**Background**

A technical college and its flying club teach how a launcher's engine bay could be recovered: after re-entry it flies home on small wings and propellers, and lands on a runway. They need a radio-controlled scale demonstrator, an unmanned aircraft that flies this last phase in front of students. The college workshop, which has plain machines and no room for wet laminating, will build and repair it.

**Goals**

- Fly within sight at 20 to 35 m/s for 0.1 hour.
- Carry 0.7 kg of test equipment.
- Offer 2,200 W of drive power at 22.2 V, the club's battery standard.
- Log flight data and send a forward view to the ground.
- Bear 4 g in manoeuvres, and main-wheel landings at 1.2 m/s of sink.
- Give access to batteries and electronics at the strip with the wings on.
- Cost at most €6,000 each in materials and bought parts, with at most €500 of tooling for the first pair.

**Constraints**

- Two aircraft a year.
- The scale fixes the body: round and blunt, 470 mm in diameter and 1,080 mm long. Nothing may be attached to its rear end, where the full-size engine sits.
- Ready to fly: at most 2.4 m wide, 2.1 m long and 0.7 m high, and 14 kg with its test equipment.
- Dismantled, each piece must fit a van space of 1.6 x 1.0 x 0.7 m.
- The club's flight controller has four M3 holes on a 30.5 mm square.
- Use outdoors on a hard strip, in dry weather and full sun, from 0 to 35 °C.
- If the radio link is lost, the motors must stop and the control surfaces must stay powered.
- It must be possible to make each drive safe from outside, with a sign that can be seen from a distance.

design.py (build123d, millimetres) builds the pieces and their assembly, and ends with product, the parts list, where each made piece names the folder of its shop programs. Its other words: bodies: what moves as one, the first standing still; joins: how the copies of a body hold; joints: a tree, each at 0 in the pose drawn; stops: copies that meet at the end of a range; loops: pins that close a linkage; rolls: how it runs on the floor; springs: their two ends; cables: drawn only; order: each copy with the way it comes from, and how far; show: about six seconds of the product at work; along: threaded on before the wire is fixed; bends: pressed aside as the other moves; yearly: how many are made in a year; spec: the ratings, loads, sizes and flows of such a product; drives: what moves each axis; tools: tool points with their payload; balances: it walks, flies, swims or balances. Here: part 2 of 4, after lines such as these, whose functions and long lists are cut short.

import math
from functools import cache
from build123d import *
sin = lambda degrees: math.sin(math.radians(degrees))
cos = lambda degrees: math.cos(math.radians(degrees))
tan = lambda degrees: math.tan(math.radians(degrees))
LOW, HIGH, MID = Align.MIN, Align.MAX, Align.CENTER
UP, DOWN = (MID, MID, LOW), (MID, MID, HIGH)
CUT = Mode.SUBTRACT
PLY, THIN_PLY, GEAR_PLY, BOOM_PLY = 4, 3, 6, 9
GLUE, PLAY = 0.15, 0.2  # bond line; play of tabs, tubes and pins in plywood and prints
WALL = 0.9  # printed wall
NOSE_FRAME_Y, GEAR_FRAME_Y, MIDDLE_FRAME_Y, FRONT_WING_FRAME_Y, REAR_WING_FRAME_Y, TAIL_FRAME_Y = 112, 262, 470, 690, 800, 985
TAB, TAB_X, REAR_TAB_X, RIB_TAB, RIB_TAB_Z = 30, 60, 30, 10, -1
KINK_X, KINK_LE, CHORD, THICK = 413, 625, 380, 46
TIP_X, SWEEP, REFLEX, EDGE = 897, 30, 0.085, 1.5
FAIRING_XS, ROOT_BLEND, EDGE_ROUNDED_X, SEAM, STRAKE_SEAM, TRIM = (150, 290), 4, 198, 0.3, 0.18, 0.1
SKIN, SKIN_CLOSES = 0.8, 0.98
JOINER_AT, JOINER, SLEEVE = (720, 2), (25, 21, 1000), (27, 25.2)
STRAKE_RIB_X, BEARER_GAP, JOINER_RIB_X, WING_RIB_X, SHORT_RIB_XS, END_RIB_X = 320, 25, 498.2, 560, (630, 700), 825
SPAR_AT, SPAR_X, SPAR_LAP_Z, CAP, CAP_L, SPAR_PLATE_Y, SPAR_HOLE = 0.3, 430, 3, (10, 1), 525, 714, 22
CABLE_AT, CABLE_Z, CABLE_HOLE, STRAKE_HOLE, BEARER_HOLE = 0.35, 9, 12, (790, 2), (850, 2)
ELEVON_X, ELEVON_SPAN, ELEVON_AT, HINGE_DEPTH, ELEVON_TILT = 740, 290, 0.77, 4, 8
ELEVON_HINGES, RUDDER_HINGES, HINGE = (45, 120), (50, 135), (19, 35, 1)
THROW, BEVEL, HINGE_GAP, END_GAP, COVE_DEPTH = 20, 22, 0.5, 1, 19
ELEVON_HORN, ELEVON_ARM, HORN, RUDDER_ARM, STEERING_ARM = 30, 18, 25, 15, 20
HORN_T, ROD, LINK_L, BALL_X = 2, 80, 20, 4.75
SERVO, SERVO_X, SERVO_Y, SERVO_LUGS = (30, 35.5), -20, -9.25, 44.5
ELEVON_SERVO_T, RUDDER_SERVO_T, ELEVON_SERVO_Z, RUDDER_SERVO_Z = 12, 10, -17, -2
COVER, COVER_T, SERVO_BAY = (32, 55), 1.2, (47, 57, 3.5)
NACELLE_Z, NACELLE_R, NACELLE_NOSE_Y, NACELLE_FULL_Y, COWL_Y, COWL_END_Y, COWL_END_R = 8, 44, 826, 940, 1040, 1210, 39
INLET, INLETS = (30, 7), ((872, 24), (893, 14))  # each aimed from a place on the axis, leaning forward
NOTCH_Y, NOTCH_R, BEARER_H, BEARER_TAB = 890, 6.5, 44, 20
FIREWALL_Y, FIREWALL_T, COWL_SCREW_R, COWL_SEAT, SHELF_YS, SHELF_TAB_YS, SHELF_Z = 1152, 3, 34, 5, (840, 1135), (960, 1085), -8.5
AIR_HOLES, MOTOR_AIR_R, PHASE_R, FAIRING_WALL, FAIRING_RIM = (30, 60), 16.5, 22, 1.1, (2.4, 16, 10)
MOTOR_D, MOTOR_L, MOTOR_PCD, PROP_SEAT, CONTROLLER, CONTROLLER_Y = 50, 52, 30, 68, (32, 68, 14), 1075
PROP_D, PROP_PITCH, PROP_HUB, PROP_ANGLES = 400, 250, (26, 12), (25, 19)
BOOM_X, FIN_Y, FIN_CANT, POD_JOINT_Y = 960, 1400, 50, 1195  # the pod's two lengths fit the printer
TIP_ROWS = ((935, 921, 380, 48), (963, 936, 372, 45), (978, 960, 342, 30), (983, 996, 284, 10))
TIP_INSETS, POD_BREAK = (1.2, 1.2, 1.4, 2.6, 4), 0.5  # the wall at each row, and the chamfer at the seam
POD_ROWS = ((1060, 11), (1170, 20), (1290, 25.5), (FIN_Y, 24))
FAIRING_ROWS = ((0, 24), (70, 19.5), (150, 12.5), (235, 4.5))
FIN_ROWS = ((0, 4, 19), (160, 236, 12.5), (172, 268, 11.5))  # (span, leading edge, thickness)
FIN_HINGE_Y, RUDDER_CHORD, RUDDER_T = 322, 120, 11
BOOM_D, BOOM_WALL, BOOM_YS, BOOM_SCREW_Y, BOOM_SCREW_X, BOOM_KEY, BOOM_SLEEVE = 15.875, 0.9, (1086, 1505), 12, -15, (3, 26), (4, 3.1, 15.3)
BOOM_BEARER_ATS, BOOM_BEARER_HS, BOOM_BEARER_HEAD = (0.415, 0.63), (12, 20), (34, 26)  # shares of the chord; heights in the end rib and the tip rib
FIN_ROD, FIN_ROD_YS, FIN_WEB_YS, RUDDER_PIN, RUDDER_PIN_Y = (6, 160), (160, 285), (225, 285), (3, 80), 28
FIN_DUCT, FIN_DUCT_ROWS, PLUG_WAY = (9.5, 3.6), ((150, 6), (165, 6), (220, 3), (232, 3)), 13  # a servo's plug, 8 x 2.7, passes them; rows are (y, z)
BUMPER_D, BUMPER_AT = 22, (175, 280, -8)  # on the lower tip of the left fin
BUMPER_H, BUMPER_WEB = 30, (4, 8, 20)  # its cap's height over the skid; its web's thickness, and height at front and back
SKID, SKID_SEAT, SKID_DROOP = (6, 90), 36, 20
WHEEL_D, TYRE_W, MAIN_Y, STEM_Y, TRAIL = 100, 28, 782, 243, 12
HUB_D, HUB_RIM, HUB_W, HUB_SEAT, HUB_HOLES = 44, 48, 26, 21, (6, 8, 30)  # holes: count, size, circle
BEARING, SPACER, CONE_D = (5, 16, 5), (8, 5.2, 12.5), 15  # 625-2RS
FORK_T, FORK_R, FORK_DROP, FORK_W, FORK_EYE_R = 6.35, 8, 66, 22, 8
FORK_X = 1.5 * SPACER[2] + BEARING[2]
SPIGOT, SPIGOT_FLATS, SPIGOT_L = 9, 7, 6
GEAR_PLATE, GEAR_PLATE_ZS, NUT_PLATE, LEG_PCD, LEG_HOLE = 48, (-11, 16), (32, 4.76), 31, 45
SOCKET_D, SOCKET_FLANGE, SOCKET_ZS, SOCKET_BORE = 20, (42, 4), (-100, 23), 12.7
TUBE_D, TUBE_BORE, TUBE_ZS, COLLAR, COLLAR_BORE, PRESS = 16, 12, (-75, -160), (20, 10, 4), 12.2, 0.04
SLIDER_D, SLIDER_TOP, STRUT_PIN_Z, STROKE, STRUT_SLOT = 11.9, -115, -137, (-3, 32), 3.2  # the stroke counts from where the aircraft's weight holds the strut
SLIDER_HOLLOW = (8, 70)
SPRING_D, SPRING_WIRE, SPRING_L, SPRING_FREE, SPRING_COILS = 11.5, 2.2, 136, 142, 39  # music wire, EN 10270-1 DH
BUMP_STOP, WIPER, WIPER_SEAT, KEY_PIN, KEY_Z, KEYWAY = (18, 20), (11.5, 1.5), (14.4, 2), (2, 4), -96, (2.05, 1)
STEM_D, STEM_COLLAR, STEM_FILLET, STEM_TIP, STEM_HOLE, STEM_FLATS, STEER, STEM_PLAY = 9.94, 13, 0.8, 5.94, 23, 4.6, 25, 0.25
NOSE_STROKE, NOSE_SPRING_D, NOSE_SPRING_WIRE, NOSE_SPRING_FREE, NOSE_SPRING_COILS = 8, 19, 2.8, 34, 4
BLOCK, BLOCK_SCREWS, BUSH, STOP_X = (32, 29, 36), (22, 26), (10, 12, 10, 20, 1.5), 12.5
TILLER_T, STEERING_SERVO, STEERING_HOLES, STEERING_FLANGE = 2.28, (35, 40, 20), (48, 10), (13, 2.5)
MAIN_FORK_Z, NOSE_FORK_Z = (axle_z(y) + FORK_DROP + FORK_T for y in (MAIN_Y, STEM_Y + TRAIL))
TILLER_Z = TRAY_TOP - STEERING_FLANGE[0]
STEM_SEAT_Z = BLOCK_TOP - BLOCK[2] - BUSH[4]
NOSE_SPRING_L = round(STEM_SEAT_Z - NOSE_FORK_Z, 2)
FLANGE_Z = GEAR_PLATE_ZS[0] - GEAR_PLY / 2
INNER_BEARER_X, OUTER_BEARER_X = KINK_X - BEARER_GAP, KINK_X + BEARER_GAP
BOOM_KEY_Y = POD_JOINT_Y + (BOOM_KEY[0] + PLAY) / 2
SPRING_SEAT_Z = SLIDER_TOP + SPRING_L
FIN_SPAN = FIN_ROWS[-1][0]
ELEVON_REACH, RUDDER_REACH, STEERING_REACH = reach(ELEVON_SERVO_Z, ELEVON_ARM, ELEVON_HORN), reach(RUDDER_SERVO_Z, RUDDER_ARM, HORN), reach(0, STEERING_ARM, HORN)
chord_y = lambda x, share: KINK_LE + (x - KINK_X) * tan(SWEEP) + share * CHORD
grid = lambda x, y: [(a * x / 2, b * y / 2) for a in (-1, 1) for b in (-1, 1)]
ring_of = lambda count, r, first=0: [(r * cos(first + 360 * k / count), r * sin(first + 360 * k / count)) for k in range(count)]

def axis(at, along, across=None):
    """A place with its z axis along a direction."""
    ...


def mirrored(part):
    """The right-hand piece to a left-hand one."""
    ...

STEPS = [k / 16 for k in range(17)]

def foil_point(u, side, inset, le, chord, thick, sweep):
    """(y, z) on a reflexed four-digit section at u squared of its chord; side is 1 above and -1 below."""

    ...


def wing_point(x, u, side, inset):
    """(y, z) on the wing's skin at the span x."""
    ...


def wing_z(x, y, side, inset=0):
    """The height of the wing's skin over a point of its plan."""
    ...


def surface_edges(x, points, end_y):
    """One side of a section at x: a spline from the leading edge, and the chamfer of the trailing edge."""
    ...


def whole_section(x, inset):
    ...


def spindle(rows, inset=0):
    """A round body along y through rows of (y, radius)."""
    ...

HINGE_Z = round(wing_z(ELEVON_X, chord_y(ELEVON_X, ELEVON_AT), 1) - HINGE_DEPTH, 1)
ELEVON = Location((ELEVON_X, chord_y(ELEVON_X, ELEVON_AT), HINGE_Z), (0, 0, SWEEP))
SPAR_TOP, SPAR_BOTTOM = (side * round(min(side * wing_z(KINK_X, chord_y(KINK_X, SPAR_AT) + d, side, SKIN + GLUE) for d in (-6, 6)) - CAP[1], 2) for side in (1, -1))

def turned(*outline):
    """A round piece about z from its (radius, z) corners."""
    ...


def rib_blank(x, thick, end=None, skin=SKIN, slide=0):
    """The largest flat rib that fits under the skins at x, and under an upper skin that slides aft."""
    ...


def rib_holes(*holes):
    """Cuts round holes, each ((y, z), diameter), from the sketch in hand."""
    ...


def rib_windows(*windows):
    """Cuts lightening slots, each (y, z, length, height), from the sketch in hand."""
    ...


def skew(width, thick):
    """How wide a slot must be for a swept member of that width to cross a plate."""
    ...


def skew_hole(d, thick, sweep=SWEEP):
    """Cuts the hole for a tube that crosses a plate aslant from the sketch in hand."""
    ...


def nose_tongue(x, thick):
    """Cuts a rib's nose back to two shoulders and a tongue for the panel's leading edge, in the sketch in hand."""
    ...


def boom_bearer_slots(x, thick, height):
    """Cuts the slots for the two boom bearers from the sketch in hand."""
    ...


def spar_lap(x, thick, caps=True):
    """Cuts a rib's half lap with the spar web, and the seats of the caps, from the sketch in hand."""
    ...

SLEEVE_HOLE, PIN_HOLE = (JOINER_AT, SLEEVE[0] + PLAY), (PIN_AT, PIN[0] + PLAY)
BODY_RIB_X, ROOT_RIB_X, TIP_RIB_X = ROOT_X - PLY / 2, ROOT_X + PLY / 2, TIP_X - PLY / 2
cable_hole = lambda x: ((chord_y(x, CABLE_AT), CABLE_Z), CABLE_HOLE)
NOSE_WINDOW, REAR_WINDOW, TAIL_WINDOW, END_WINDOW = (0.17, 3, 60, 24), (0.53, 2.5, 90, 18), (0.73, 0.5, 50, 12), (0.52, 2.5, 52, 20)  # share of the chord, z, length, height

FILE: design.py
def panel_rib(x, thick, *windows, end=None):
    """A rib of the swept panel, with its tongue, lap, cable hole and lightening slots."""
    with BuildSketch() as s:
        add(rib_blank(x, thick, end))
        nose_tongue(x, thick)
        spar_lap(x, thick)
        rib_holes(cable_hole(x))
        rib_windows(*((chord_y(x, share), *rest) for share, *rest in windows))
    return s.sketch


at_cove = lambda x: chord_y(x - THIN_PLY, ELEVON_AT) - COVE_DEPTH / cos(SWEEP)


def make_joiner_rib():
    with BuildPart() as p:
        with BuildSketch():
            add(panel_rib(JOINER_RIB_X, PLY, REAR_WINDOW, TAIL_WINDOW))
            rib_holes(SLEEVE_HOLE)
        extrude(amount=PLY / 2, both=True)
    return p.part


def make_wing_rib():
    with BuildPart() as p:
        extrude(panel_rib(WING_RIB_X, THIN_PLY, NOSE_WINDOW, REAR_WINDOW, TAIL_WINDOW), amount=THIN_PLY / 2, both=True)
    return p.part


def make_short_rib():
    x = SHORT_RIB_XS[0]
    with BuildPart() as p:
        extrude(panel_rib(x, THIN_PLY, NOSE_WINDOW, REAR_WINDOW, end=at_cove(x)), amount=THIN_PLY / 2, both=True)
    return p.part


def make_end_rib():
    """The last short rib, which takes the inner ends of the boom bearers."""
    with BuildPart() as p:
        with BuildSketch():
            add(panel_rib(END_RIB_X, THIN_PLY, NOSE_WINDOW, END_WINDOW, end=at_cove(END_RIB_X)))
            boom_bearer_slots(END_RIB_X, THIN_PLY, BOOM_BEARER_HS[0])
        extrude(amount=THIN_PLY / 2, both=True)
    return p.part


def make_tip_rib():
    with BuildPart() as p:
        with BuildSketch():
            add(rib_blank(TIP_RIB_X, PLY))
            nose_tongue(TIP_RIB_X, PLY)
            spar_lap(TIP_RIB_X, PLY, caps=False)
            rib_holes(cable_hole(TIP_RIB_X))
            rib_windows((chord_y(TIP_RIB_X, NOSE_WINDOW[0]), *NOSE_WINDOW[1:]))
            boom_bearer_slots(TIP_RIB_X, PLY, BOOM_BEARER_HS[1])
        extrude(amount=PLY / 2, both=True)
    return p.part


def make_boom_bearer():
    """Two of these carry a boom into the wing's last two ribs; x runs along the sweep from the boom's axis."""
    along = lambda x: (x - BOOM_X) / cos(SWEEP)
    shoulder, (tenon, shank) = along(END_RIB_X + THIN_PLY / 2) + BOOM_PLY * tan(SWEEP) / 2, BOOM_BEARER_HS
    edge = [(0, shank / 2), (along(TIP_RIB_X) - 8, shank / 2), (shoulder, tenon / 2 + 1.5), (shoulder, tenon / 2), (shoulder - 9, tenon / 2), (shoulder - 10, tenon / 2 - 1)]
    with BuildPart() as p:
        with BuildSketch():
            Polygon(*edge, *((x, -z) for x, z in edge[::-1]), align=None)
            SlotOverall(*BOOM_BEARER_HEAD)
            skew_hole(BOOM_D, BOOM_PLY)
        extrude(amount=BOOM_PLY / 2, both=True)
    return p.part


def make_spar_plate():
    """Two of these, over and under the sleeve, box it to the spar between the outer bearer and the joiner rib."""
    xs = OUTER_BEARER_X + PLY / 2, JOINER_RIB_X - PLY / 2
    with BuildPart() as p:
        with BuildSketch():
            Polygon(*((x, SPAR_PLATE_Y) for x in xs), *((x, chord_y(x, SPAR_AT) - THIN_PLY / 2 / cos(SWEEP)) for x in xs[::-1]), align=None)
        extrude(amount=THIN_PLY / 2, both=True)
    return p.part


def make_sleeve_cap():
    """Closes a wing's sleeve, so that the joiner can't wander."""
    with BuildPart() as p:
        Cylinder(SLEEVE[0] / 2 + 2.5, THIN_PLY)
    return p.part


def make_spar_web():
    along = lambda x: (x - SPAR_X) / cos(SWEEP)
    ribs = [(OUTER_BEARER_X, PLY), (JOINER_RIB_X, PLY), *((x, THIN_PLY) for x in (WING_RIB_X, *SHORT_RIB_XS, END_RIB_X)), (TIP_RIB_X, PLY)]
    with BuildPart() as p:
        with BuildSketch():
            with Locations((0, SPAR_BOTTOM)):
                Rectangle(along(TIP_X) - 1.2, SPAR_TOP - SPAR_BOTTOM, align=(LOW, LOW))
            for x, thick in ribs:
                with Locations((along(x), SPAR_LAP_Z)):
                    Rectangle(skew(thick, THIN_PLY), 40, align=(MID, LOW), mode=CUT)
            for (x0, _), (x1, _) in zip(ribs[2:], ribs[3:-1]):  # lightening holes where the shear is small
                count = round((x1 - x0) / 35)
                rib_holes(*(((along(x0 + (x1 - x0) * (k + 0.5) / count), SPAR_LAP_Z), SPAR_HOLE) for k in range(count)))
        extrude(amount=THIN_PLY / 2, both=True)
    return p.part


def make_gear_plate():
    """Two of these, one over the other, take a leg's bending as a couple in the bearers' plane."""
    with BuildPart() as p:
        with BuildSketch():
            Rectangle(2 * BEARER_GAP - PLY, GEAR_PLATE)
            Rectangle(2 * BEARER_GAP + PLY - PLAY, TAB)
            Circle((SOCKET_D + PLAY) / 2, mode=CUT)
            with Locations(*ring_of(4, LEG_PCD / 2, 45)):
                Circle(4.5 / 2, mode=CUT)
        extrude(amount=GEAR_PLY / 2, both=True)
    return p.part


def make_controller_shelf():
    """Also the web that braces the two bearers sideways, from inside the wing to the firewall."""
    with BuildPart() as p:
        with BuildSketch():
            with Locations((0, SHELF_YS[0])):
                Rectangle(2 * BEARER_GAP - PLY, SHELF_YS[1] - SHELF_YS[0], align=(MID, LOW))
            with Locations(*((0, y) for y in SHELF_TAB_YS)):
                Rectangle(2 * BEARER_GAP + PLY - PLAY, TAB)
            with Locations((0, SHELF_TAB_YS[1])):
                SlotOverall(50, 16, rotation=90, mode=CUT)
        extrude(amount=THIN_PLY / 2, both=True)
    return p.part


def make_nacelle_former():
    """Ties the bearers to the rear edges of both fairings; the cooling air and the leads pass between the bearers."""
    r = NACELLE_R - FAIRING_RIM[0] - GLUE
    with BuildPart() as p:
        with BuildSketch():
            Circle(r)
            Rectangle(2 * math.sqrt(r**2 - NACELLE_Z**2), 2 * r, mode=Mode.INTERSECT)  # the upper fairing's edges pass its flanks
            Rectangle(2 * BEARER_GAP + PLY + PLAY, BEARER_H + PLAY, mode=CUT)
        extrude(amount=PLY / 2, both=True)
    return p.part


# ---------------------------------------------------------------- Elevons, drawn in the frame of their hinge

ELEVON_CHORD = ((1 - ELEVON_AT) * CHORD - EDGE) * cos(SWEEP)


def elevon_line(y0, y1, side, inset):
    """(y, z) points of the wing's skin in a cut square to the hinge."""
    ys = [y0 + (y1 - y0) * k / 6 for k in range(7)]
    return [(y, wing_z(ELEVON_X, ELEVON.position.Y + y / cos(SWEEP), side, inset) - HINGE_Z) for y in ys]


def elevon_section(y0, y1, inset):
    top, bottom = (elevon_line(y0, y1, side, inset) for side in (1, -1))
    with BuildSketch() as s:
        with BuildLine():
            Spline(*top)
            Spline(*bottom)
            Line(top[0], bottom[0])
            Line(top[-1], bottom[-1])
        make_face()
    return s.sketch


def bevel(y):
    """All that lies behind the two bevels of a surface's nose at y."""
    with BuildSketch() as s:
        Polygon((y, 0), (y + 30 * tan(BEVEL), -30), (200, -30), (200, 30), (y + 30 * tan(BEVEL), 30), align=None)
    return s.sketch


def hinge_slots(xs, tilt=0):
    """Cuts the room for flat hinges, 19 x 35 x 1, from the piece in hand."""
    with Locations(*(Location((x, 0, 0), (-tilt, 0, 0)) for x in xs)):
        Box(HINGE[0] + 2 * PLAY, HINGE[1] + 1, HINGE[2] + PLAY, mode=CUT)
        Cylinder(1.8, HINGE[0] + 2 * PLAY, rotation=(0, 90, 0), mode=CUT)


def hinge_blocks(xs, y=0, tilt=0):
    """Leaves a block for each hinge in the room in hand, sloped to print: between both skins, or, if tilted, under the upper one."""
    w = HINGE[0] / 2 + 1.5
    side = [(w + 10, 8), (w, -2)] if tilt else [(w + 8, 8), (w, 0), (w + 8, -8)]
    with BuildSketch(Plane.XZ) as s:
        Polygon(*side, *((-x, z) for x, z in side[::-1]), align=None)
    for x in xs:
        extrude(Location((x, y, 0), (-tilt, 0, 0)) * s.sketch, amount=HINGE[1] / 2 + 2, both=True, mode=CUT)


def gables(x, z=0):
    """Pitches the ends of the room in hand, at x each way, so that they print without support."""
    with BuildSketch(Plane.XZ) as s:
        Polygon((x, z), (x - 40, z + 40), (40 - x, z + 40), (-x, z), (40 - x, z - 40), (x - 40, z - 40), align=None)
    extrude(s.sketch, amount=400, both=True, mode=Mode.INTERSECT)


def teardrop(d):
    """A circle with two points along x, which prints lying."""
    with BuildSketch() as s:
        Circle(d / 2)
        k = d / 2 * sin(45)
        Polygon((2 * k, 0), (k, k), (-k, k), (-2 * k, 0), (-k, -k), (k, -k), align=None)
    return s.sketch


either = lambda xs: [hand * x for hand in (1, -1) for x in xs]
HORN_TAB, HORN_TAB_YS = (6, -8), (14, 29)  # the width of its two tabs, and the height that they reach


def make_elevon():
    with BuildSketch(Plane.YZ) as outer:
        add(elevon_section(0, ELEVON_CHORD, 0))
        add(bevel(HINGE_GAP), mode=Mode.INTERSECT)
    with BuildSketch(Plane.YZ) as inner:
        add(elevon_section(0, ELEVON_CHORD - 4, WALL))
        add(bevel(HINGE_GAP + 1.3), mode=Mode.INTERSECT)
        split(bisect_by=Plane((4.6, 0, 0), z_dir=(cos(ELEVON_TILT), -sin(ELEVON_TILT), 0)))
    with BuildPart() as room:
        extrude(inner.sketch, amount=ELEVON_SPAN / 2, both=True)
        gables(ELEVON_SPAN / 2 - WALL, -HINGE_Z)
        hinge_blocks(either(ELEVON_HINGES), tilt=ELEVON_TILT)
        with BuildSketch(Plane.XZ):  # the horn's hard point
            Polygon((2.5, -7), (15, 5.5), (-15, 5.5), (-2.5, -7), (-17, -21.5), (17, -21.5), align=None)
        extrude(amount=HORN_TAB_YS[1] + HORN_TAB[0], both=True, mode=CUT)
    with BuildPart() as p:
        extrude(outer.sketch, amount=ELEVON_SPAN / 2, both=True)
        add(room.part, mode=CUT)
        hinge_slots(either(ELEVON_HINGES), ELEVON_TILT)
        with Locations(*((0, y, HORN_TAB[1]) for y in HORN_TAB_YS)):
            Box(HORN_T + PLAY, HORN_TAB[0] + 2 * PLAY, 20, align=DOWN, mode=CUT)
        with Locations((ELEVON_SPAN / 4, 4, -10)):  # vent
            Cylinder(1, 8, rotation=(90, 0, 0), mode=CUT)
    return p.part


def make_elevon_horn():
    width, top = HORN_TAB
    y0, y1, root = HORN_TAB_YS[0] - width / 2, HORN_TAB_YS[1] + width / 2, 1.3
    skin = [z - root for _, z in elevon_line(y0, y1, -1, 0)]
    with BuildPart() as p:
        with BuildSketch():
            Polygon((-1.5, 4 - ELEVON_HORN), (1, -4.2 - ELEVON_HORN), (y1, skin[-1] - 5), (y1, skin[-1]), (y0, skin[0]), align=None)
            with Locations(*((y, top) for y in HORN_TAB_YS)):
                Rectangle(width, top - skin[0] + 1, align=(MID, HIGH))
            fillet([v for v in vertices() if y0 - 1 < v.X < y1 - 1 and v.Y < top - 1], root)
            with Locations((0, -ELEVON_HORN)):
                Circle(4.4)
                Circle(2.1 / 2, mode=CUT)
        extrude(amount=HORN_T / 2, both=True)
    return p.part


def make_cove():
    """The channel that closes the wing ahead of the elevon and holds its hinges."""
    inset, length = SKIN + GLUE, ELEVON_SPAN + 2 * END_GAP
    with BuildSketch(Plane.YZ) as outer:
        add(elevon_section(-COVE_DEPTH, -HINGE_GAP, inset))
    with BuildSketch(Plane.YZ) as inner:
        add(elevon_section(-COVE_DEPTH - 2, -HINGE_GAP - COVER_T, inset + WALL))
    with BuildPart() as room:
        extrude(inner.sketch, amount=length, both=True)
        hinge_blocks(either(ELEVON_HINGES), tilt=ELEVON_TILT)
    with BuildPart() as p:
        extrude(outer.sketch, amount=length / 2, both=True)
        add(room.part, mode=CUT)
        hinge_slots(either(ELEVON_HINGES), ELEVON_TILT)
    return p.part


def make_closing_rib():
    with BuildPart() as p:
        extrude(elevon_section(-COVE_DEPTH, ELEVON_CHORD - 14, SKIN + GLUE), amount=THIN_PLY / 2, both=True)
    return p.part


LUGS = [(0, SERVO_Y + d) for d in (-SERVO_LUGS / 2, SERVO_LUGS / 2)]


def make_servo_bearer():
    """A ladder from the spar web to the cove, with two posts for the servo's lugs; its origin lies on the servo's axis."""
    y0 = ELEVON_REACH - (ELEVON_AT - SPAR_AT) * CHORD * cos(SWEEP) + THIN_PLY / 2 + 0.05
    y1 = ELEVON_REACH - HINGE_GAP - COVER_T - 0.05
    z0, thick, rail = ELEVON_SERVO_T / 2 + PLAY, 6, 5.5
    with BuildPart() as p:
        with BuildSketch(Plane.XY.offset(z0)):
            with Locations((0, y0)):
                Rectangle(SERVO[0], y1 - y0, align=(MID, LOW))
            for a, b in ((y0 + 4, LUGS[0][1] - 6), (LUGS[0][1] + 6, LUGS[1][1] - 6), (LUGS[1][1] + 6, y1 - 4)):
                with Locations((0, a)):
                    RectangleRounded(SERVO[0] - 2 * rail, b - a, 4, align=(MID, LOW), mode=CUT)
        extrude(amount=thick)
        with Locations((0, y0 + 1, z0), (0, y1 - 1, z0)):
            Box(SERVO[0], 2, 4, align=DOWN)
        with Locations((0, 0, 1)), Locations(*LUGS):
            Cylinder(3.5, z0, align=UP)
            Cylinder(1.8 / 2, 20, mode=CUT)
    return p.part


def servo_cover(servo_t):
    """A lid under a flat servo, whose posts clamp the lugs; its origin lies on the servo's axis."""
    z0 = -servo_t / 2 - PLAY - COVER_T
    with BuildPart() as p:
        with BuildSketch(Plane.XY.offset(z0)):
            with Locations((0, SERVO_Y)):
                RectangleRounded(*COVER, 3)
        extrude(amount=COVER_T)
        with Locations((0, 0, z0)), Locations(*LUGS):
            Cylinder(3.7, -1 - z0, align=UP)
            Cylinder(4.6 / 2, 2.2, align=UP, mode=CUT)
            Cylinder(2.5 / 2, 20, mode=CUT)
    return p.part


def make_elevon_servo_cover():
    return servo_cover(ELEVON_SERVO_T)


def make_rudder_servo_cover():
    return servo_cover(RUDDER_SERVO_T)


# ---------------------------------------------------------------- Nacelles


MOTOR_INLETS = ring_of(4, MOTOR_AIR_R)[:3]


def make_firewall():
    """Laminate plate for the motor's four M4 screws on a 30 circle"""
    slot = (PLY + PLAY, BEARER_TAB + PLAY)
    with BuildPart() as p:
        with BuildSketch():
            Circle(NACELLE_R - 1.4)
            Circle(6, mode=CUT)
            with Locations(*ring_of(4, MOTOR_PCD / 2, 45)):
                Circle(4.5 / 2, mode=CUT)
            with Locations(*ring_of(4, COWL_SCREW_R)):
                Circle(3.4 / 2, mode=CUT)
            with Locations(*grid(*AIR_HOLES)):  # ways for the cooling air round the motor
                Circle(6, mode=CUT)
            with Locations(*MOTOR_INLETS):  # and through it
                Circle(4, mode=CUT)
            with Locations((0, -PHASE_R)):  # the way for the motor's leads
                SlotOverall(17, 7, mode=CUT)
            with Locations((BEARER_GAP, 0), (-BEARER_GAP, 0)):
                Rectangle(*slot, mode=CUT)
                with Locations(*grid(slot[0] - 1.6, slot[1] - 1.6)):  # reliefs for the tabs' corners
                    Circle(1.25, mode=CUT)
        extrude(amount=FIREWALL_T / 2, both=True)
    return p.part


def nacelle_nose(inset, end_y, rim=None):
    """The nacelle's front, inset under its skin; a rim (thickness, width, ramp) narrows its rear end."""
    r, length = NACELLE_R - inset, NACELLE_FULL_Y - NACELLE_NOSE_Y - inset
    with BuildPart() as p:
        with BuildSketch():
            with BuildLine():
                nose = EllipticalCenterArc((0, NACELLE_FULL_Y), r, length, start_angle=-82, arc_size=82)
                rear = [(r, COWL_Y - rim[1] - rim[2]), (NACELLE_R - rim[0], COWL_Y - rim[1]), (NACELLE_R - rim[0], end_y)] if rim else [(r, end_y)]
                Polyline(nose @ 1, *rear, (0, end_y), (0, (nose @ 0).Y), nose @ 0)
            make_face()
        revolve(axis=Axis.Y)
    return Pos(KINK_X, 0, NACELLE_Z) * p.part


def fairing_foot(side, angle):
    """Where the nacelle's nose stands 0.9 off the wing, seen from above, at an angle from straight ahead."""
    low, high = 0, 1
    for _ in range(14):
        share = (low + high) / 2
        x, y = KINK_X + share * NACELLE_R * sin(angle), NACELLE_FULL_Y - share * (NACELLE_FULL_Y - NACELLE_NOSE_Y) * cos(angle)
        inside = math.hypot(share, (wing_z(x, y, side, -0.9) - NACELLE_Z) / NACELLE_R) < 1
        low, high = (share, high) if inside else (low, share)
    return x, y


def nacelle_fairing(side):
    """The blister on one side of the left wing, ahead of the cowl, with its feather edge cut back and a rim inside its rear edge."""
    foot = [fairing_foot(side, angle) for angle in range(-60, 61, 10)]
    with BuildPart() as wing:
        loft([whole_section(x, -GLUE) for x in (KINK_X - 60, KINK_X, KINK_X + 60)], ruled=True)
    with BuildPart() as p:
        add(nacelle_nose(0, COWL_Y - 2 * SEAM).rotate(Axis((KINK_X, 0, NACELLE_Z), (0, 1, 0)), 90 * side))
        add(nacelle_nose(FAIRING_WALL, COWL_Y + 5, FAIRING_RIM).rotate(Axis((KINK_X, 0, NACELLE_Z), (0, 1, 0)), 90 * side), mode=CUT)
        split(bisect_by=Plane.XY.offset(SEAM * side), keep=Keep.TOP if side > 0 else Keep.BOTTOM)
        add(wing.part, mode=CUT)
        with BuildSketch():
            with BuildLine():
                Spline(*foot)
                Polyline(foot[-1], (KINK_X + 60, foot[-1][1]), (KINK_X + 60, FIREWALL_Y), (KINK_X - 60, FIREWALL_Y), (KINK_X - 60, foot[0][1]), foot[0])
            make_face()
        extrude(amount=60, both=True, mode=Mode.INTERSECT)
        with Locations(*((x, wing_point(x, 1, side, 0)[0] + 0.3, 0) for x in (KINK_X - NACELLE_R, KINK_X + NACELLE_R))):  # reliefs for the trailing edge
            Cylinder(2.8, 10, rotation=(0, 90, 0), mode=CUT)
        if side > 0:
            for y, lean in INLETS:
                with BuildSketch(Location((KINK_X, y, NACELLE_Z), (lean, 0, 0))):
                    SlotOverall(*INLET)
                extrude(amount=60, mode=CUT)
    return p.part


@cache
def make_left_upper_fairing():
    return nacelle_fairing(1)


@cache
def make_left_lower_fairing():
    return nacelle_fairing(-1)


def make_right_upper_fairing():
    return mirrored(make_left_upper_fairing())


def make_right_lower_fairing():
    return mirrored(make_left_lower_fairing())


def make_cowl():
    """Covers controller and motor; z runs aft from the firewall."""
    front, end, mouth, wall = COWL_Y - FIREWALL_Y, COWL_END_Y - FIREWALL_Y, MOTOR_D / 2 + 4, 1.1
    with BuildPart() as p:
        with BuildSketch(Plane.XZ):
            with BuildLine():
                outer = TangentArc((NACELLE_R, 10), (COWL_END_R, end), tangent=(0, 1))
                inner = TangentArc((NACELLE_R - wall, 10), (COWL_END_R - wall, end - 1.2), tangent=(0, 1))
                Polyline(outer @ 1, (mouth, end), (mouth, end - 1.2), inner @ 1)
                Polyline(inner @ 0, (NACELLE_R - wall, front), (NACELLE_R, front), outer @ 0)
            make_face()
        revolve(axis=Axis.Z)
        with Locations(*ring_of(4, COWL_SCREW_R)):
            Cylinder(4.7, end, align=UP)
            add(turned((0, 0), (1.7, 0), (1.7, COWL_SEAT - 1.66), (3.5, COWL_SEAT + 0.14), (3.5, end), (0, end)), mode=CUT)
    return p.part


# ---------------------------------------------------------------- Tip pods and fins


def tip_section(x, le, chord, thick, inset):
    sides = [surface_edges(x, [foil_point(u, side, inset, le, chord, thick, 38) for u in STEPS], le + chord - inset) for side in (1, -1)]
    return Face(Wire(sides[0] + sides[1]))

@cache
def tip_pod():
    """The left pod: the wing's rounded tip and the boom's fairing, hollow. Its nose slides on over the boom bearers; its tail has a sleeve for the boom and a slot for the boom's key."""
    rows, length = ((TIP_X, chord_y(TIP_X, 0), CHORD, THICK), *TIP_ROWS), FIN_Y - POD_JOINT_Y
    boom = axis((BOOM_X, POD_JOINT_Y, 0), (0, 1, 0), (1, 0, 0))
    key, root_wall = boom * Rot(0, 0, FIN_CANT), 1.6
    with BuildPart() as room:
        loft([tip_section(x, le + inset, chord - 8 - inset, thick - 2 * inset, 0) for (x, le, chord, thick), inset in zip(rows, TIP_INSETS)])
        with Locations((TIP_X + root_wall, 0, 0)):
            Box(rows[-2][0] - TIP_X - root_wall, 2 * FIN_Y, 100, align=(LOW, MID, MID), mode=Mode.INTERSECT)
        with BuildSketch(Plane.YZ.offset(TIP_X)):  # a pitched roof behind the leading edge, to print
            Polygon((rows[0][1] + 2, 2), (rows[0][1] + 50, 42), (FIN_Y, 42), (FIN_Y, -38), (rows[0][1] + 50, -38), align=None)
        extrude(amount=120, dir=(cos(SWEEP), sin(SWEEP), 0), mode=Mode.INTERSECT)
        add(Pos(BOOM_X, 0, 0) * spindle(POD_ROWS, 1.1))
        with Locations(boom):
            Cylinder(BOOM_D / 2 + 1.3, length + 1, align=UP, mode=CUT)
            Box(COVER_T, 80, length + 1, align=UP, mode=CUT)
            Box(200, 100, 1, align=UP, mode=CUT)
        with Locations(key):
            Box(BOOM_KEY[1] + 4, BOOM_KEY[0] + 4, BOOM_KEY[0] + 2, align=UP, mode=CUT)
    with BuildPart() as p:
        broken = tip_section(TIP_X + POD_BREAK, chord_y(TIP_X + POD_BREAK, 0), CHORD, THICK, 0)
        loft([broken, *(tip_section(*row, 0) for row in TIP_ROWS)])
        loft([tip_section(*rows[0], POD_BREAK), broken], ruled=True)
        add(Pos(BOOM_X, 0, 0) * spindle(POD_ROWS))
        add(room.part, mode=CUT)
        with Locations(boom):
            bore(BOOM_D + PLAY, 0, length + 1, 0.5)
        with Locations(key):
            Box(BOOM_KEY[1] + 1, BOOM_KEY[0] + PLAY / 2, BOOM_KEY[0] + PLAY, align=UP, mode=CUT)
        with Locations((BOOM_X + 14, POD_JOINT_Y, 0), (BOOM_X - 25, POD_JOINT_Y, 2)):  # vents
            Cylinder(2, 6, rotation=(90, 0, 0), mode=CUT)
        with BuildSketch(Plane.YZ.offset(TIP_X)):  # the way of the boom bearers and the rudder's lead
            y, z = chord_y(TIP_X, CABLE_AT) - CABLE_HOLE / 2, BOOM_BEARER_HS[1] / 2 + PLAY
            Polygon((y - z - 2, 0), (y, -z), (POD_JOINT_Y, -z), (POD_JOINT_Y, z), (y, z), align=None)
        extrude(amount=root_wall + TRIM, both=True, mode=CUT)
    return p.part


def pod_length(keep):
    with BuildPart() as p:
        add(tip_pod())
        split(bisect_by=Plane.XZ.offset(-POD_JOINT_Y), keep=keep)
    return p.part


@cache
def make_left_pod_nose():
    return pod_length(Keep.TOP)


@cache
def make_left_pod_tail():
    return pod_length(Keep.BOTTOM)


def make_right_pod_nose():
    return mirrored(make_left_pod_nose())


def make_right_pod_tail():
    return mirrored(make_left_pod_tail())


BOOM_HOLES = (BOOM_KEY_Y - BOOM_YS[0], BOOM_KEY[0] + 0.1), (FIN_Y + BOOM_SCREW_Y - BOOM_YS[0], BOOM_SLEEVE[0] + 0.1)


def make_tail_boom():
    """Aluminium tube, 5/8 inch, along z, with two cross holes in one plane, for its key and the fin's screw, which set the fin's cant"""
    with BuildPart() as p:
        with BuildSketch():
            Circle(BOOM_D / 2)
            Circle(BOOM_D / 2 - BOOM_WALL, mode=CUT)
        extrude(amount=BOOM_YS[1] - BOOM_YS[0])
        for z, d in BOOM_HOLES:
            with Locations((0, 0, z)):
                Cylinder(d / 2, 2 * BOOM_D, rotation=(0, 90, 0), mode=CUT)
    return p.part


def fin_section(x, le, thick, inset):
    """A symmetric section from its leading edge to the hinge."""
    half, last, chord = thick / 2, RUDDER_T / 2, FIN_HINGE_Y - HINGE_GAP - le
    rows = ((0.0225, 0.38 * half), (0.1225, 0.8 * half), (0.36, half), (0.64, 0.75 * half + 0.25 * last), (1, last))
    line = [(le + 3 * inset, 0), *((le + s * chord + (3 - 4.3 * s) * inset, z - inset * (1 - 0.3 * (s < 0.1))) for s, z in rows)]
    sides = [Edge.make_spline([Vector(x, y, side * z) for y, z in line], parameters=[0, *(math.sqrt(s) for s, _ in rows)]) for side in (1, -1)]
    return Face(Wire([sides[0], Edge.make_line(sides[0] @ 1, sides[1] @ 1), sides[1]]))


RUDDER_SERVO_AT = (SERVO_X, FIN_HINGE_Y - RUDDER_REACH, RUDDER_SERVO_Z)


@cache
def fin():
    """A whole fin, lying level: x is its span and y runs aft from the pod. Its inside is"""
    rows = [(-x, *rest) for x, *rest in FIN_ROWS[:0:-1]] + list(FIN_ROWS)
    socket, bay = BOOM_YS[1] - FIN_Y, Pos(*RUDDER_SERVO_AT) * Pos(0, SERVO_Y, 0)
    along_y, along_x = (-90, 0, 0), (0, 90, 0)
    with BuildPart() as room:
        loft([fin_section(*row, WALL) for row in rows], ruled=True)
        gables(FIN_SPAN - WALL)
        add(spindle(FAIRING_ROWS, 1))
        Box(80, 4, 60, mode=CUT)
        Box(80, 2 * BOOM_SCREW_Y + 12, 12, mode=CUT)
        with Locations(*((0, y, 0) for y in FIN_WEB_YS)):
            Box(2 * FIN_SPAN, 1.1, 40, mode=CUT)
        extrude(Plane.XZ * teardrop(BOOM_D + 2.6), amount=socket + 2, dir=(0, 1, 0), mode=CUT)
        with Locations((0, socket, 0)):
            Box(24, 4, 60, mode=CUT)
        with Locations(*((0, y, 0) for y in FIN_ROD_YS)):
            Box(FIN_ROD[1] + 8, FIN_ROD[0] + 2.2, 40, mode=CUT)
        with Locations(bay * Pos(2.5, 0, 0)):
            Box(COVER[0] + 9, COVER[1] + 3, 40, mode=CUT)
        hinge_blocks(either(RUDDER_HINGES), FIN_HINGE_Y)
    with BuildPart() as p:
        loft([fin_section(*row, 0) for row in rows], ruled=True)
        add(spindle(FAIRING_ROWS))
        add(room.part, mode=CUT)
        extrude(Plane.XZ * teardrop(BOOM_D + PLAY), amount=socket + PLAY, dir=(0, 1, 0), mode=CUT)
        with Locations(*((x, BOOM_SCREW_Y, 0) for x in either([(BOOM_D + PLAY) / 2 + 2]))):  # pads that the screw draws onto the boom
            Box(4, 8, 7.5)
        extrude(Plane.XZ * teardrop(PLUG_WAY), amount=socket + 3, dir=(0, 1, 0), mode=CUT)
        with BuildSketch(Plane.YZ):  # the duct from the servo to the room for its lead's slack
            Polygon(*((y, z + side * FIN_DUCT[1] / 2) for side in (-1, 1) for y, z in FIN_DUCT_ROWS[::-side]), align=None)
        extrude(amount=FIN_DUCT[0] / 2, both=True, mode=CUT)
        r, end = FIN_ROD[0] / 2 + GLUE, FIN_ROD[1] / 2 + PLAY
        with Locations(*(Location((0, y, 0), along_x) for y in FIN_ROD_YS)):
            add(turned((0, 0.5 - end - r), (0.5, 0.5 - end - r), (r, -end), (r, end), (0.5, end + r - 0.5), (0, end + r - 0.5)), mode=CUT)
        with Locations(bay * Pos(0, 0, 1)):
            Box(COVER[0] + 1, COVER[1] + 0.6, 20, align=DOWN, mode=CUT)
        with Locations(bay * Pos(2.5, 0, RUDDER_SERVO_T / 2 + PLAY)):
            Box(SERVO[0] + 6, SERVO[1] + 0.6, 20, align=DOWN, mode=CUT)
        with Locations((-1, RUDDER_SERVO_AT[1] + SERVO_Y, FIN_DUCT_ROWS[-1][1] + 2.9)):
            Box(7, SERVO[1] + 0.6, 24, align=DOWN, mode=CUT)
        with Locations(Pos(*RUDDER_SERVO_AT)), Locations(*LUGS):
            Cylinder(1.8 / 2, 6.4, align=UP, mode=CUT)
        with Locations((0, BOOM_SCREW_Y, 0)):
            Cylinder(2.4 / 2, 21, rotation=along_x, align=UP, mode=CUT)
            Cylinder(3.2 / 2, 30, rotation=along_x, align=DOWN, mode=CUT)
            with Locations((BOOM_SCREW_X, 0, 0)):
                Cylinder(6.2 / 2, 30, rotation=along_x, align=DOWN, mode=CUT)
        with Locations((0, FIN_HINGE_Y, 0)):
            hinge_slots(either(RUDDER_HINGES))
    return p.part


def fin_half(keep):
    with BuildPart() as p:
        add(fin())
        split(bisect_by=Plane.YZ, keep=keep)
    return p.part


def make_plain_fin_half():
    return fin_half(Keep.TOP)


def make_servo_fin_half():
    return fin_half(Keep.BOTTOM)


# In the left fin's frame: z runs along the skid, aft and down in an upright plane
BUMPER = axis(BUMPER_AT, (sin(FIN_CANT) * sin(SKID_DROOP), cos(SKID_DROOP), -cos(FIN_CANT) * sin(SKID_DROOP)), (cos(FIN_CANT), 0, sin(FIN_CANT)))


@cache
def make_left_bumper():
    """The round shoe on the fin's lower tip, glued on by a thin cap over the tip's whole chord. Its tail holds the skid that keeps the rudder off the runway"""
    tip = [fin_section(x + GLUE, le, thick, -GLUE) for x, le, thick in FIN_ROWS[1:]]
    cap = [fin_section(x + GLUE + WALL, le + 2 * WALL, thick, -GLUE - WALL) for x, le, thick in FIN_ROWS[1:]]
    with BuildPart() as p:
        loft([BUMPER.inverse() * section for section in cap], ruled=True)
        split(bisect_by=Plane(BUMPER.inverse() * axis((0, FIN_HINGE_Y - 2 * HINGE_GAP, 0), Y)), keep=Keep.BOTTOM)
        Box(BUMPER_D, 2 * BUMPER_H, 2 * SKID_SEAT, mode=Mode.INTERSECT)  # takes off the cap's thin points
        with BuildSketch(Plane.YZ):
            Polygon((0, 0), (0, SKID_SEAT), (-BUMPER_WEB[2], SKID_SEAT), (-BUMPER_WEB[1], 0), align=None)
        extrude(amount=BUMPER_WEB[0] / 2, both=True)
        Sphere(BUMPER_D / 2)
        Cone(BUMPER_D / 2 - 3, SKID[0] / 2 + 3, SKID_SEAT, align=UP)
        bore(SKID[0] + PLAY, SKID_SEAT, 0, 0.5)
        loft([BUMPER.inverse() * section for section in tip], ruled=True, mode=CUT)
    return p.part


def make_right_bumper():
    return mirrored(make_left_bumper())


def rudder_section(inset):
    y0, y1, half = HINGE_GAP + 1.4 * inset, RUDDER_CHORD - 14 * inset, RUDDER_T / 2 - inset
    tail = 0.9 - 0.6 * inset
    with BuildSketch() as s:
        Polygon((y0, 0), (y0 + half * tan(BEVEL), -half), (y1, -tail), (y1, tail), (y0 + half * tan(BEVEL), half), align=None)
    return s.sketch


def make_rudder_half():
    """Two of these, with the horn between them, make a rudder. The inside is"""
    x0, along_x = HORN_T / 2, (0, 90, 0)
    with BuildPart() as room:
        extrude(Plane.YZ.offset(x0 + 1) * rudder_section(WALL), amount=FIN_SPAN)
        gables(FIN_SPAN - WALL)
        hinge_blocks(RUDDER_HINGES)
        with Locations((0, RUDDER_PIN_Y, 0)):
            Box(RUDDER_PIN[1] + 3, RUDDER_PIN[0] + 2.2, 40, mode=CUT)
    with BuildPart() as p:
        extrude(Plane.YZ.offset(x0) * rudder_section(0), amount=FIN_SPAN - x0)
        add(room.part, mode=CUT)
        hinge_slots(RUDDER_HINGES)
        with Locations((0, RUDDER_PIN_Y, 0)):
            Cylinder((RUDDER_PIN[0] + PLAY) / 2, RUDDER_PIN[1] + 1, rotation=along_x, mode=CUT)
        with Locations((0, 2 * RUDDER_PIN_Y, 0)):  # vent
            Cylinder(1.2, 6, rotation=along_x, mode=CUT)
    return p.part


def make_rudder_horn():
    """A laminate rib of the rudder's section, with the horn on its underside"""
    with BuildPart() as p:
        with BuildSketch():
            add(rudder_section(0))
            Polygon((HINGE_GAP + 2, -4), (-4.2, 1 - HORN), (3.4, -2.6 - HORN), (36, -3), align=None)
            with Locations((0, -HORN)):
                Circle(4.4)
                Circle(2.1 / 2, mode=CUT)
            with Locations((RUDDER_PIN_Y, 0)):
                Circle((RUDDER_PIN[0] + 0.1) / 2, mode=CUT)
        extrude(amount=HORN_T / 2, both=True)
    return p.part


# ---------------------------------------------------------------- Landing gear; the turned pieces are (radius, z) outlines


def make_nut_plate():
    """Takes the leg's four M4 screws above the gear plate"""
    with BuildPart() as p:
        with BuildSketch():
            RectangleRounded(NUT_PLATE[0], NUT_PLATE[0], 5)
            Circle((SOCKET_D + 0.5) / 2, mode=CUT)
            with Locations(*ring_of(4, LEG_PCD / 2, 45)):
                Circle(4 / 2, mode=CUT)
        extrude(amount=NUT_PLATE[1] / 2, both=True)
    return p.part


def chamfered(*corners):
    """An outline from (radius, z, chamfer) corners."""
    out = []
    for k, (r, z, *size) in enumerate(corners):
        here = Vector(r, z)
        cuts = [here + (Vector(*corners[j][:2]) - here).normalized() * size[0] for j in (k - 1, k + 1)] if size else [here]
        out += [(c.X, c.Y) for c in cuts]
    return out


SOCKET_OUTLINE = chamfered((0, SOCKET_ZS[0]), (SOCKET_D / 2, SOCKET_ZS[0], 0.5), (SOCKET_D / 2, FLANGE_Z - SOCKET_FLANGE[1]), (SOCKET_FLANGE[0] / 2, FLANGE_Z - SOCKET_FLANGE[1], 0.5),
                           (SOCKET_FLANGE[0] / 2, FLANGE_Z, 0.5), (SOCKET_D / 2, FLANGE_Z), (SOCKET_D / 2, SOCKET_ZS[1], 0.8), (0, SOCKET_ZS[1]))
TUBE_OUTLINE = chamfered((0, TUBE_ZS[1]), ((TUBE_D + PRESS) / 2, TUBE_ZS[1], 0.4), ((TUBE_D + PRESS) / 2, TUBE_ZS[0], 0.5), (0, TUBE_ZS[0]))
COLLAR_OUTLINE = chamfered((0, -COLLAR[2]), (COLLAR[0] / 2, -COLLAR[2], 1.5), (COLLAR[0] / 2, COLLAR[1], 0.5), (0, COLLAR[1]))
SLIDER_OUTLINE = chamfered((0, -SPIGOT_L), (SPIGOT / 2, -SPIGOT_L, 0.3), (SPIGOT / 2, 0), (SLIDER_D / 2, 0), (SLIDER_D / 2, SLIDER_TOP - MAIN_FORK_Z, 0.4), (0, SLIDER_TOP - MAIN_FORK_Z))
STEM_SEAT, STEM_SHOULDER, STEM_FLAT_L = STEM_SEAT_Z - NOSE_STROKE - NOSE_FORK_Z, TILLER_Z - HORN_T / 2 - NOSE_FORK_Z, TILLER_T - PLAY
STEM_TOP = STEM_SHOULDER + STEM_FLAT_L
STEM_OUTLINE = chamfered((0, -SPIGOT_L), (SPIGOT / 2, -SPIGOT_L, 0.3), (SPIGOT / 2, 0), (STEM_COLLAR / 2, 0), (STEM_COLLAR / 2, STEM_SEAT, 0.2), (STEM_D / 2, STEM_SEAT),
                         (STEM_D / 2, STEM_SHOULDER, 0.5), (STEM_TIP / 2, STEM_SHOULDER), (STEM_TIP / 2, STEM_TOP, 0.3), (0, STEM_TOP))
BUSH_OUTLINE = chamfered((0, -BUSH[2]), ((BUSH[1] + 0.03) / 2, -BUSH[2], 0.3), ((BUSH[1] + 0.03) / 2, 0), (BUSH[3] / 2, 0), (BUSH[3] / 2, BUSH[4]), (0, BUSH[4]))
SPACER_OUTLINE = chamfered((0, 0), (SPACER[0] / 2, 0, 0.2), (SPACER[0] / 2, SPACER[2], 0.2), (0, SPACER[2]))
CONE_OUTLINE = [(0, 0), (CONE_D / 2, 0), (CONE_D / 2, 2), (SPACER[0] / 2, SPACER[2] - 2), *SPACER_OUTLINE[-3:]]
HUB_OUTLINE = chamfered((0, -HUB_W / 2), (HUB_RIM / 2, -HUB_W / 2, 0.8), (HUB_RIM / 2, -HUB_SEAT / 2), (HUB_D / 2, -HUB_SEAT / 2), (HUB_D / 2, HUB_SEAT / 2),
                        (HUB_RIM / 2, HUB_SEAT / 2), (HUB_RIM / 2, HUB_W / 2, 0.8), (0, HUB_W / 2))
BEARING_Z, HUB_BORE, HUB_WEB = SPACER[2] / 2 + BEARING[2], BEARING[1] - 0.08, (13.5, SPACER[2] - 0.06)
FORK_TAP, TILLER_TAP = (5, 13, 16), (3, 8, 10)  # thread, its depth, the drill's depth


def bore(d, z0, z1, lead_in=0):
    """Cuts a bore from its mouth at z0 to z1 out of the piece in hand."""
    way = math.copysign(1, z1 - z0)
    mouth = [(d / 2 + lead_in, z0), (d / 2, z0 + way * lead_in)] if lead_in else [(d / 2, z0)]
    add(turned((0, z0), *mouth, (d / 2, z1), (0, z1)), mode=CUT)


def tapped(d, thread, drilled, z0, way):
    """Cuts a blind tapped hole, with the drill's point, out of the piece in hand."""
    core = {3: 2.5, 4: 3.3, 5: 4.2}[d] / 2
    rows = ((0, 0), (d / 2, 0), (d / 2, thread), (core, thread), (core, drilled), (0.05, drilled + core / tan(59)), (0, drilled + core / tan(59)))
    add(turned(*((r, z0 + way * z) for r, z in rows)), mode=CUT)


def flats(across, z0, z1):
    """Cuts two flats, which look along x, out of the piece in hand."""
    with Locations(*((hand * (across / 2 + 5), 0, (z0 + z1) / 2) for hand in (1, -1))):
        Box(10, 20, abs(z1 - z0), mode=CUT)


def make_leg_socket():
    with BuildPart() as p:
        add(turned(*SOCKET_OUTLINE))
        bore(TUBE_D, SOCKET_ZS[0], TUBE_ZS[0], 0.4)
        bore(SOCKET_BORE, TUBE_ZS[0], SPRING_SEAT_Z)
        with Locations(*((x, y, FLANGE_Z) for x, y in ring_of(4, LEG_PCD / 2, 45))):
            Cylinder(4.5 / 2, SOCKET_FLANGE[1], align=DOWN, mode=CUT)
        with Locations((0, 0, KEY_Z)):  # for the pin that keys the tube to the flange's holes
            Cylinder((KEY_PIN[0] - 0.02) / 2, SOCKET_D, rotation=(0, 90, 0), align=DOWN, mode=CUT)
    return p.part


STRUT_SLOT_Z, STRUT_SLOT_L, KEYWAY_END = STRUT_PIN_Z + sum(STROKE) / 2, STROKE[1] - STROKE[0] + 3, KEY_Z - KEY_PIN[0]


def make_strut_tube():
    with BuildPart() as p:
        add(turned(*TUBE_OUTLINE))
        bore(TUBE_BORE, TUBE_ZS[1], TUBE_ZS[0], 0.4)
        with BuildSketch(Plane.YZ):  # the slots that stop the stroke and keep the wheel straight
            with Locations((0, STRUT_SLOT_Z)):
                SlotOverall(STRUT_SLOT_L, STRUT_SLOT, rotation=90)
        extrude(amount=TUBE_D, both=True, mode=CUT)
        with BuildSketch(Plane.YZ.offset(KEYWAY[1] - TUBE_D / 2)):  # the keyway, in line with the slots
            with Locations((0, KEYWAY_END)):
                SlotOverall(TUBE_ZS[0] - KEYWAY_END + 3, KEYWAY[0], rotation=90, align=(LOW, MID))
        extrude(amount=-2 * KEYWAY[1], mode=CUT)
    return p.part


def make_strut_collar():
    with BuildPart() as p:
        add(turned(*COLLAR_OUTLINE))
        bore(TUBE_D, COLLAR[1], 0, 0.4)
        bore(WIPER_SEAT[0], 0, -WIPER_SEAT[1])  # squeezes an O-ring of 1.5 by a sixth
        bore(COLLAR_BORE, 0, -COLLAR[2])
    return p.part


def make_slider():
    top, (d, depth) = SLIDER_TOP - MAIN_FORK_Z, SLIDER_HOLLOW
    with BuildPart() as p:
        add(turned(*SLIDER_OUTLINE))
        add(turned((0, top), (d / 2, top), (d / 2, top - depth), (0, top - depth - d / 2 / tan(59))), mode=CUT)
        flats(SPIGOT_FLATS, -SPIGOT_L, 0)
        tapped(*FORK_TAP, -SPIGOT_L, 1)
        with Locations((0, 0, STRUT_PIN_Z - MAIN_FORK_Z)):
            Cylinder(2.98 / 2, 2 * SLIDER_D, rotation=(0, 90, 0), mode=CUT)
    return p.part


def coil(d, wire, length):
    with BuildPart() as p:
        with BuildSketch():
            Circle(d / 2)
            Circle(d / 2 - wire, mode=CUT)
        extrude(amount=length)
    return p.part


def make_strut_spring():
    return coil(SPRING_D, SPRING_WIRE, SPRING_L)


def make_nose_spring():
    return coil(NOSE_SPRING_D, NOSE_SPRING_WIRE, NOSE_SPRING_L)


def keyed_hole(d, across, play):
    """Cuts a hole with two flats, which look along x, from the sketch in hand."""
    with BuildSketch() as s:
        Circle((d + play) / 2)
        Rectangle(across + play, 2 * d, mode=Mode.INTERSECT)
    add(s.sketch, mode=CUT)


FORK_LEG_Z, AXLE_HOLE = -FORK_T - FORK_R, 5.1


def fork_top():
    """The flat of a fork's top, as (x, y)."""
    with BuildSketch() as s:
        Circle(FORK_W / 2)
        Rectangle(FORK_X - FORK_R, FORK_W, align=(LOW, MID))
        keyed_hole(SPIGOT, SPIGOT_FLATS, PLAY)
    return s.sketch


def fork_leg(trail):
    """The flat of a fork's leg, as (y, z)."""
    eye, knee = (trail, -FORK_T - FORK_DROP), FORK_LEG_Z - 14
    with BuildSketch() as s:
        Polygon((-FORK_W / 2, FORK_LEG_Z), (-FORK_W / 2, knee), (trail - FORK_EYE_R, eye[1]), (trail + FORK_EYE_R, eye[1]), (FORK_W / 2, knee), (FORK_W / 2, FORK_LEG_Z), align=None)
        with Locations(eye):
            Circle(FORK_EYE_R - 0.01)
            Circle(AXLE_HOLE / 2, mode=CUT)
    return s.sketch


def fork(trail):
    """A one-sided fork, bent from plate; its origin is the middle of its top face."""
    with BuildPart() as p:
        extrude(fork_top(), amount=FORK_T, dir=(0, 0, -1))
        with BuildSketch(Plane.XZ):
            with Locations((FORK_X - FORK_R, FORK_LEG_Z)):
                Circle(FORK_R + FORK_T)
                Circle(FORK_R, mode=CUT)
                Rectangle(40, 40, align=(LOW, LOW), mode=Mode.INTERSECT)
        extrude(amount=FORK_W / 2, both=True)
        extrude(Plane.YZ.offset(FORK_X) * fork_leg(trail), amount=FORK_T, dir=(1, 0, 0))
    return p.part


def make_main_fork():
    return fork(0)


def make_nose_fork():
    return fork(TRAIL)


def make_wheel_hub():
    """Takes a 625 bearing from each side; the web between them locates it both ways. The bores are"""
    with BuildPart() as p:
        add(turned(*HUB_OUTLINE))
        bore(HUB_WEB[0], HUB_W / 2, -HUB_W / 2)
        for side in (1, -1):
            bore(HUB_BORE, side * HUB_W / 2, side * HUB_WEB[1] / 2, 0.5)
        with Locations(*ring_of(HUB_HOLES[0], HUB_HOLES[2] / 2)):
            Cylinder(HUB_HOLES[1] / 2, HUB_W, mode=CUT)
    return p.part


def make_axle_spacer():
    """Bears on the bearings' inner rings only"""
    with BuildPart() as p:
        add(turned(*SPACER_OUTLINE))
        bore(SPACER[1], SPACER[2], 0)
    return p.part


def make_axle_cone():
    """Spreads the axle's bending from the bearing's inner ring over the fork's eye"""
    with BuildPart() as p:
        add(turned(*CONE_OUTLINE))
        bore(SPACER[1], SPACER[2], 0)
    return p.part


BLOCK_BACK = GEAR_FRAME_Y - PLY / 2 - STEM_Y
BLOCK_TAP, BLOCK_CORNER, STOP_DEPTH = (4, 10, 12), 7, 12


def make_nose_block():
    """Carries the stem's two bushes; its origin is on the stem's axis, in its top face"""
    with BuildPart() as p:
        with BuildSketch():
            with Locations((0, BLOCK_BACK)):
                Rectangle(*BLOCK[:2], align=(MID, HIGH))
            fillet(vertices().group_by(Axis.Y)[0], BLOCK_CORNER)
        extrude(amount=-BLOCK[2])
        bore(BUSH[1], 0, -BLOCK[2], 0.3)
        bore(BUSH[1], -BLOCK[2], -1, 0.3)
        with Locations((STOP_X, 0, 0)):
            bore(2.98, 0, -STOP_DEPTH - 1)
        with Locations(*(axis((x, BLOCK_BACK, z - BLOCK[2] / 2), (0, 1, 0)) for x, z in grid(*BLOCK_SCREWS))):
            tapped(*BLOCK_TAP, 0, -1)
    return p.part


def make_stem_bush():
    """Flanged bronze bush"""
    with BuildPart() as p:
        add(turned(*BUSH_OUTLINE))
        bore(BUSH[0], BUSH[4], -BUSH[2], STEM_FILLET)
    return p.part


def make_stem():
    """The nose leg, which turns and slides in its bushes"""
    with BuildPart() as p:
        add(turned(*STEM_OUTLINE))
        fillet(p.edges().filter_by(GeomType.CIRCLE).filter_by_position(Axis.Z, STEM_SEAT - 0.01, STEM_SEAT + 0.01).sort_by(SortBy.RADIUS)[0], STEM_FILLET)
        flats(SPIGOT_FLATS, -SPIGOT_L, 0)
        flats(STEM_FLATS, STEM_SHOULDER, STEM_TOP)
        tapped(*FORK_TAP, -SPIGOT_L, 1)
        tapped(*TILLER_TAP, STEM_TOP, -1)
    return p.part


def make_tiller():
    """The steering arm, with an arc slot for the stop pin"""
    with BuildPart() as p:
        with BuildSketch():
            Circle(STOP_X + 4.5)
            Rectangle(40, 22, mode=Mode.INTERSECT)
            Polygon((-9, 11), (-HORN, 4.5), (-HORN, -4.5), (-9, -11), align=None)
            with Locations((-HORN, 0)):
                Circle(4.49)
                Circle(2.1 / 2, mode=CUT)
            keyed_hole(STEM_TIP, STEM_FLATS, PLAY / 2)
            SlotArc(Edge.make_circle(STOP_X, start_angle=-STEER - 1, end_angle=STEER + 1), 3.4, mode=CUT)
        extrude(amount=TILLER_T / 2, both=True)
    return p.part


# ---------------------------------------------------------------- Bought parts, modelled simply


def tube(outer, inner, length):
    """A tube or a rod along z, about its middle."""
    with BuildPart() as p:
        Cylinder(outer / 2, length)
        if inner:
            Cylinder(inner / 2, length, mode=CUT)
    return p.part


def rod(d, length, lead_in=0.5):
    """A rod along z, about its middle, with chamfered ends."""
    with BuildPart() as p:
        Cylinder(d / 2, length)
        chamfer(p.edges().filter_by(GeomType.CIRCLE), lead_in)
    return p.part


def block(size, corner=2):
    """A case that stands on z = 0."""
    with BuildPart() as p:
        with BuildSketch():
            RectangleRounded(*size[:2], corner)
        extrude(amount=size[2])
    return p.part


def keyed(blank, key, top, depth):
    """A screw's blank with its hexagon socket."""
    with BuildPart() as p:
        add(blank)
        with BuildSketch(Plane.XY.offset(top)):
            RegularPolygon(key / 2, 6, major_radius=False)
        extrude(amount=-depth, mode=CUT)
    return p.part


def screw(d, length, head, height, key, dome=0.0):
    """Its origin is under the head."""
    shank = (0, -length), (0.38 * d, -length), (d / 2, 0.12 * d - length), (d / 2, 0)
    return keyed(turned(*shank, (head / 2, 0), (head / 2, height * (0.9 - dome)), (head * (0.45 - dome / 4), height), (0, height)), key, height, 0.55 * height)


cap_screw = lambda d, length: screw(d, length, {3: 5.5, 4: 7, 5: 8.5, 6: 10}[d], d, {3: 2.5, 4: 3, 5: 4, 6: 5}[d])
button_screw = lambda d, length: screw(d, length, 1.9 * d, 0.55 * d, {3: 2, 4: 2.5, 5: 3}[d], 0.7)
countersunk_screw = lambda d, length: keyed(turned((0, -length), (d / 2, -length), (d / 2, -0.62 * d), (1.12 * d, 0), (0, 0)), 2, 0, 1.1)
WASHERS = {3: (7, 3.2, 0.5), 4: (9, 4.3, 0.8), 5: (15, 5.3, 1.2), 6: (12, 6.4, 1.6), 8: (16, 8.4, 1.6)}  # ISO 7089; the M5 is ISO 7093, which spans a fork's keyed hole


def tapping_screw(d, length):
    head, height = {2.2: (4.2, 1.83), 2.9: (5.5, 2.41)}[d]
    with BuildPart() as p:
        add(turned((0, -length), (0.1 * d, -length), (d / 2, 0.8 * d - length), (d / 2, 0), (head / 2, 0), (head / 2, 0.58 * height), (0.33 * head, height), (0, height)))
        with Locations(*(Location((0, 0, height), (0, 0, a)) for a in (0, 90))):
            Box(0.55 * head, 0.12 * head, height, mode=CUT)
    return p.part


def washer(d):
    outer, inner, thick = WASHERS[d]
    return turned((inner / 2, 0), (outer / 2, 0), (outer / 2, thick), (inner / 2, thick))


def nut(d, across, height, collar=0):
    """A hexagon nut on z = 0; a locknut has a collar."""
    with BuildPart() as p:
        with BuildSketch():
            RegularPolygon(across / 2, 6, major_radius=False)
        extrude(amount=height)
        if collar:
            Cylinder(0.46 * across, height + collar, align=UP)
        Cylinder(d / 2, height + collar, align=UP, mode=CUT)
    return p.part


def anchor_nut(d):
    """A steel nut with a wide flange, bonded behind a plate."""
    return turned((d / 2, 0), (1.6 * d, 0), (1.6 * d, 1), (0.8 * d, 1), (0.8 * d, 1.4 * d), (d / 2, 1.4 * d))


def make_motor_stator():
    """Outrunner of the 50 mm class: its foot, from which the leads leave forward, bearing tube and wound stack; z runs aft from the firewall."""
    with BuildPart() as p:
        add(turned((3.03, 0), (MOTOR_D / 2, 0), (MOTOR_D / 2, 7), (8, 7), (8, 12), (20.5, 12), (20.5, 42), (8, 42), (8, 46), (3.03, 46)))
        with Locations(*ring_of(4, MOTOR_PCD / 2, 45)):
            Cylinder(4 / 2, 7, align=UP, mode=CUT)
        with Locations(*MOTOR_INLETS):
            Cylinder(4.5, 7, align=UP, mode=CUT)
        with Locations((0, 0, 12)), PolarLocations(MOTOR_AIR_R, 12):  # the air's ways between the coils
            Box(10, 2, 30, align=UP, mode=CUT)
    return p.part


def make_motor_bell():
    """The magnet bell with its 6 mm shaft and the M8 propeller adapter."""
    r, end = MOTOR_D / 2, PROP_SEAT + 26
    with BuildPart() as p:
        add(turned((0, -2.1), (4.5, -2.1), (4.5, -0.1), (3, -0.1), (3, 46.1), (21, 46.1), (21, 8), (r, 8), (r, MOTOR_L - 4), (r - 4, MOTOR_L), (11, MOTOR_L), (11, PROP_SEAT), (4, PROP_SEAT), (4, end - 1), (3, end), (0, end)))
        with Locations(*((x, y, 46) for x, y in ring_of(6, 16))):
            Cylinder(3.8, 8, align=UP, mode=CUT)
    return p.part


BLADE_ROWS = ((8, 14, 8), (30, 24, 6), (60, 32, 4.4), (100, 29, 3.2), (140, 22, 2.4), (175, 14, 1.7), (PROP_D / 2, 5, 1))  # radius, chord, thickness


@cache
def make_left_propeller():
    """Two blades along x; z runs aft from the hub's seat."""
    twist = lambda r: min(math.degrees(math.atan2(PROP_PITCH, 2 * math.pi * r)), 1.3 * r)
    with BuildPart() as blade:
        for r, chord, thick in BLADE_ROWS:
            with BuildSketch(Plane((r, 0, PROP_HUB[1] / 2), x_dir=(0, cos(twist(r)), -sin(twist(r))), z_dir=(1, 0, 0))):
                Ellipse(chord / 2, thick / 2)
        loft()
    with BuildPart() as p:
        Cylinder(PROP_HUB[0] / 2, PROP_HUB[1], align=UP)
        add([blade.part, blade.part.rotate(Axis.Z, 180)])
        Cylinder(8.1 / 2, PROP_HUB[1], align=UP, mode=CUT)
    return p.part


def make_right_propeller():
    return mirrored(make_left_propeller())
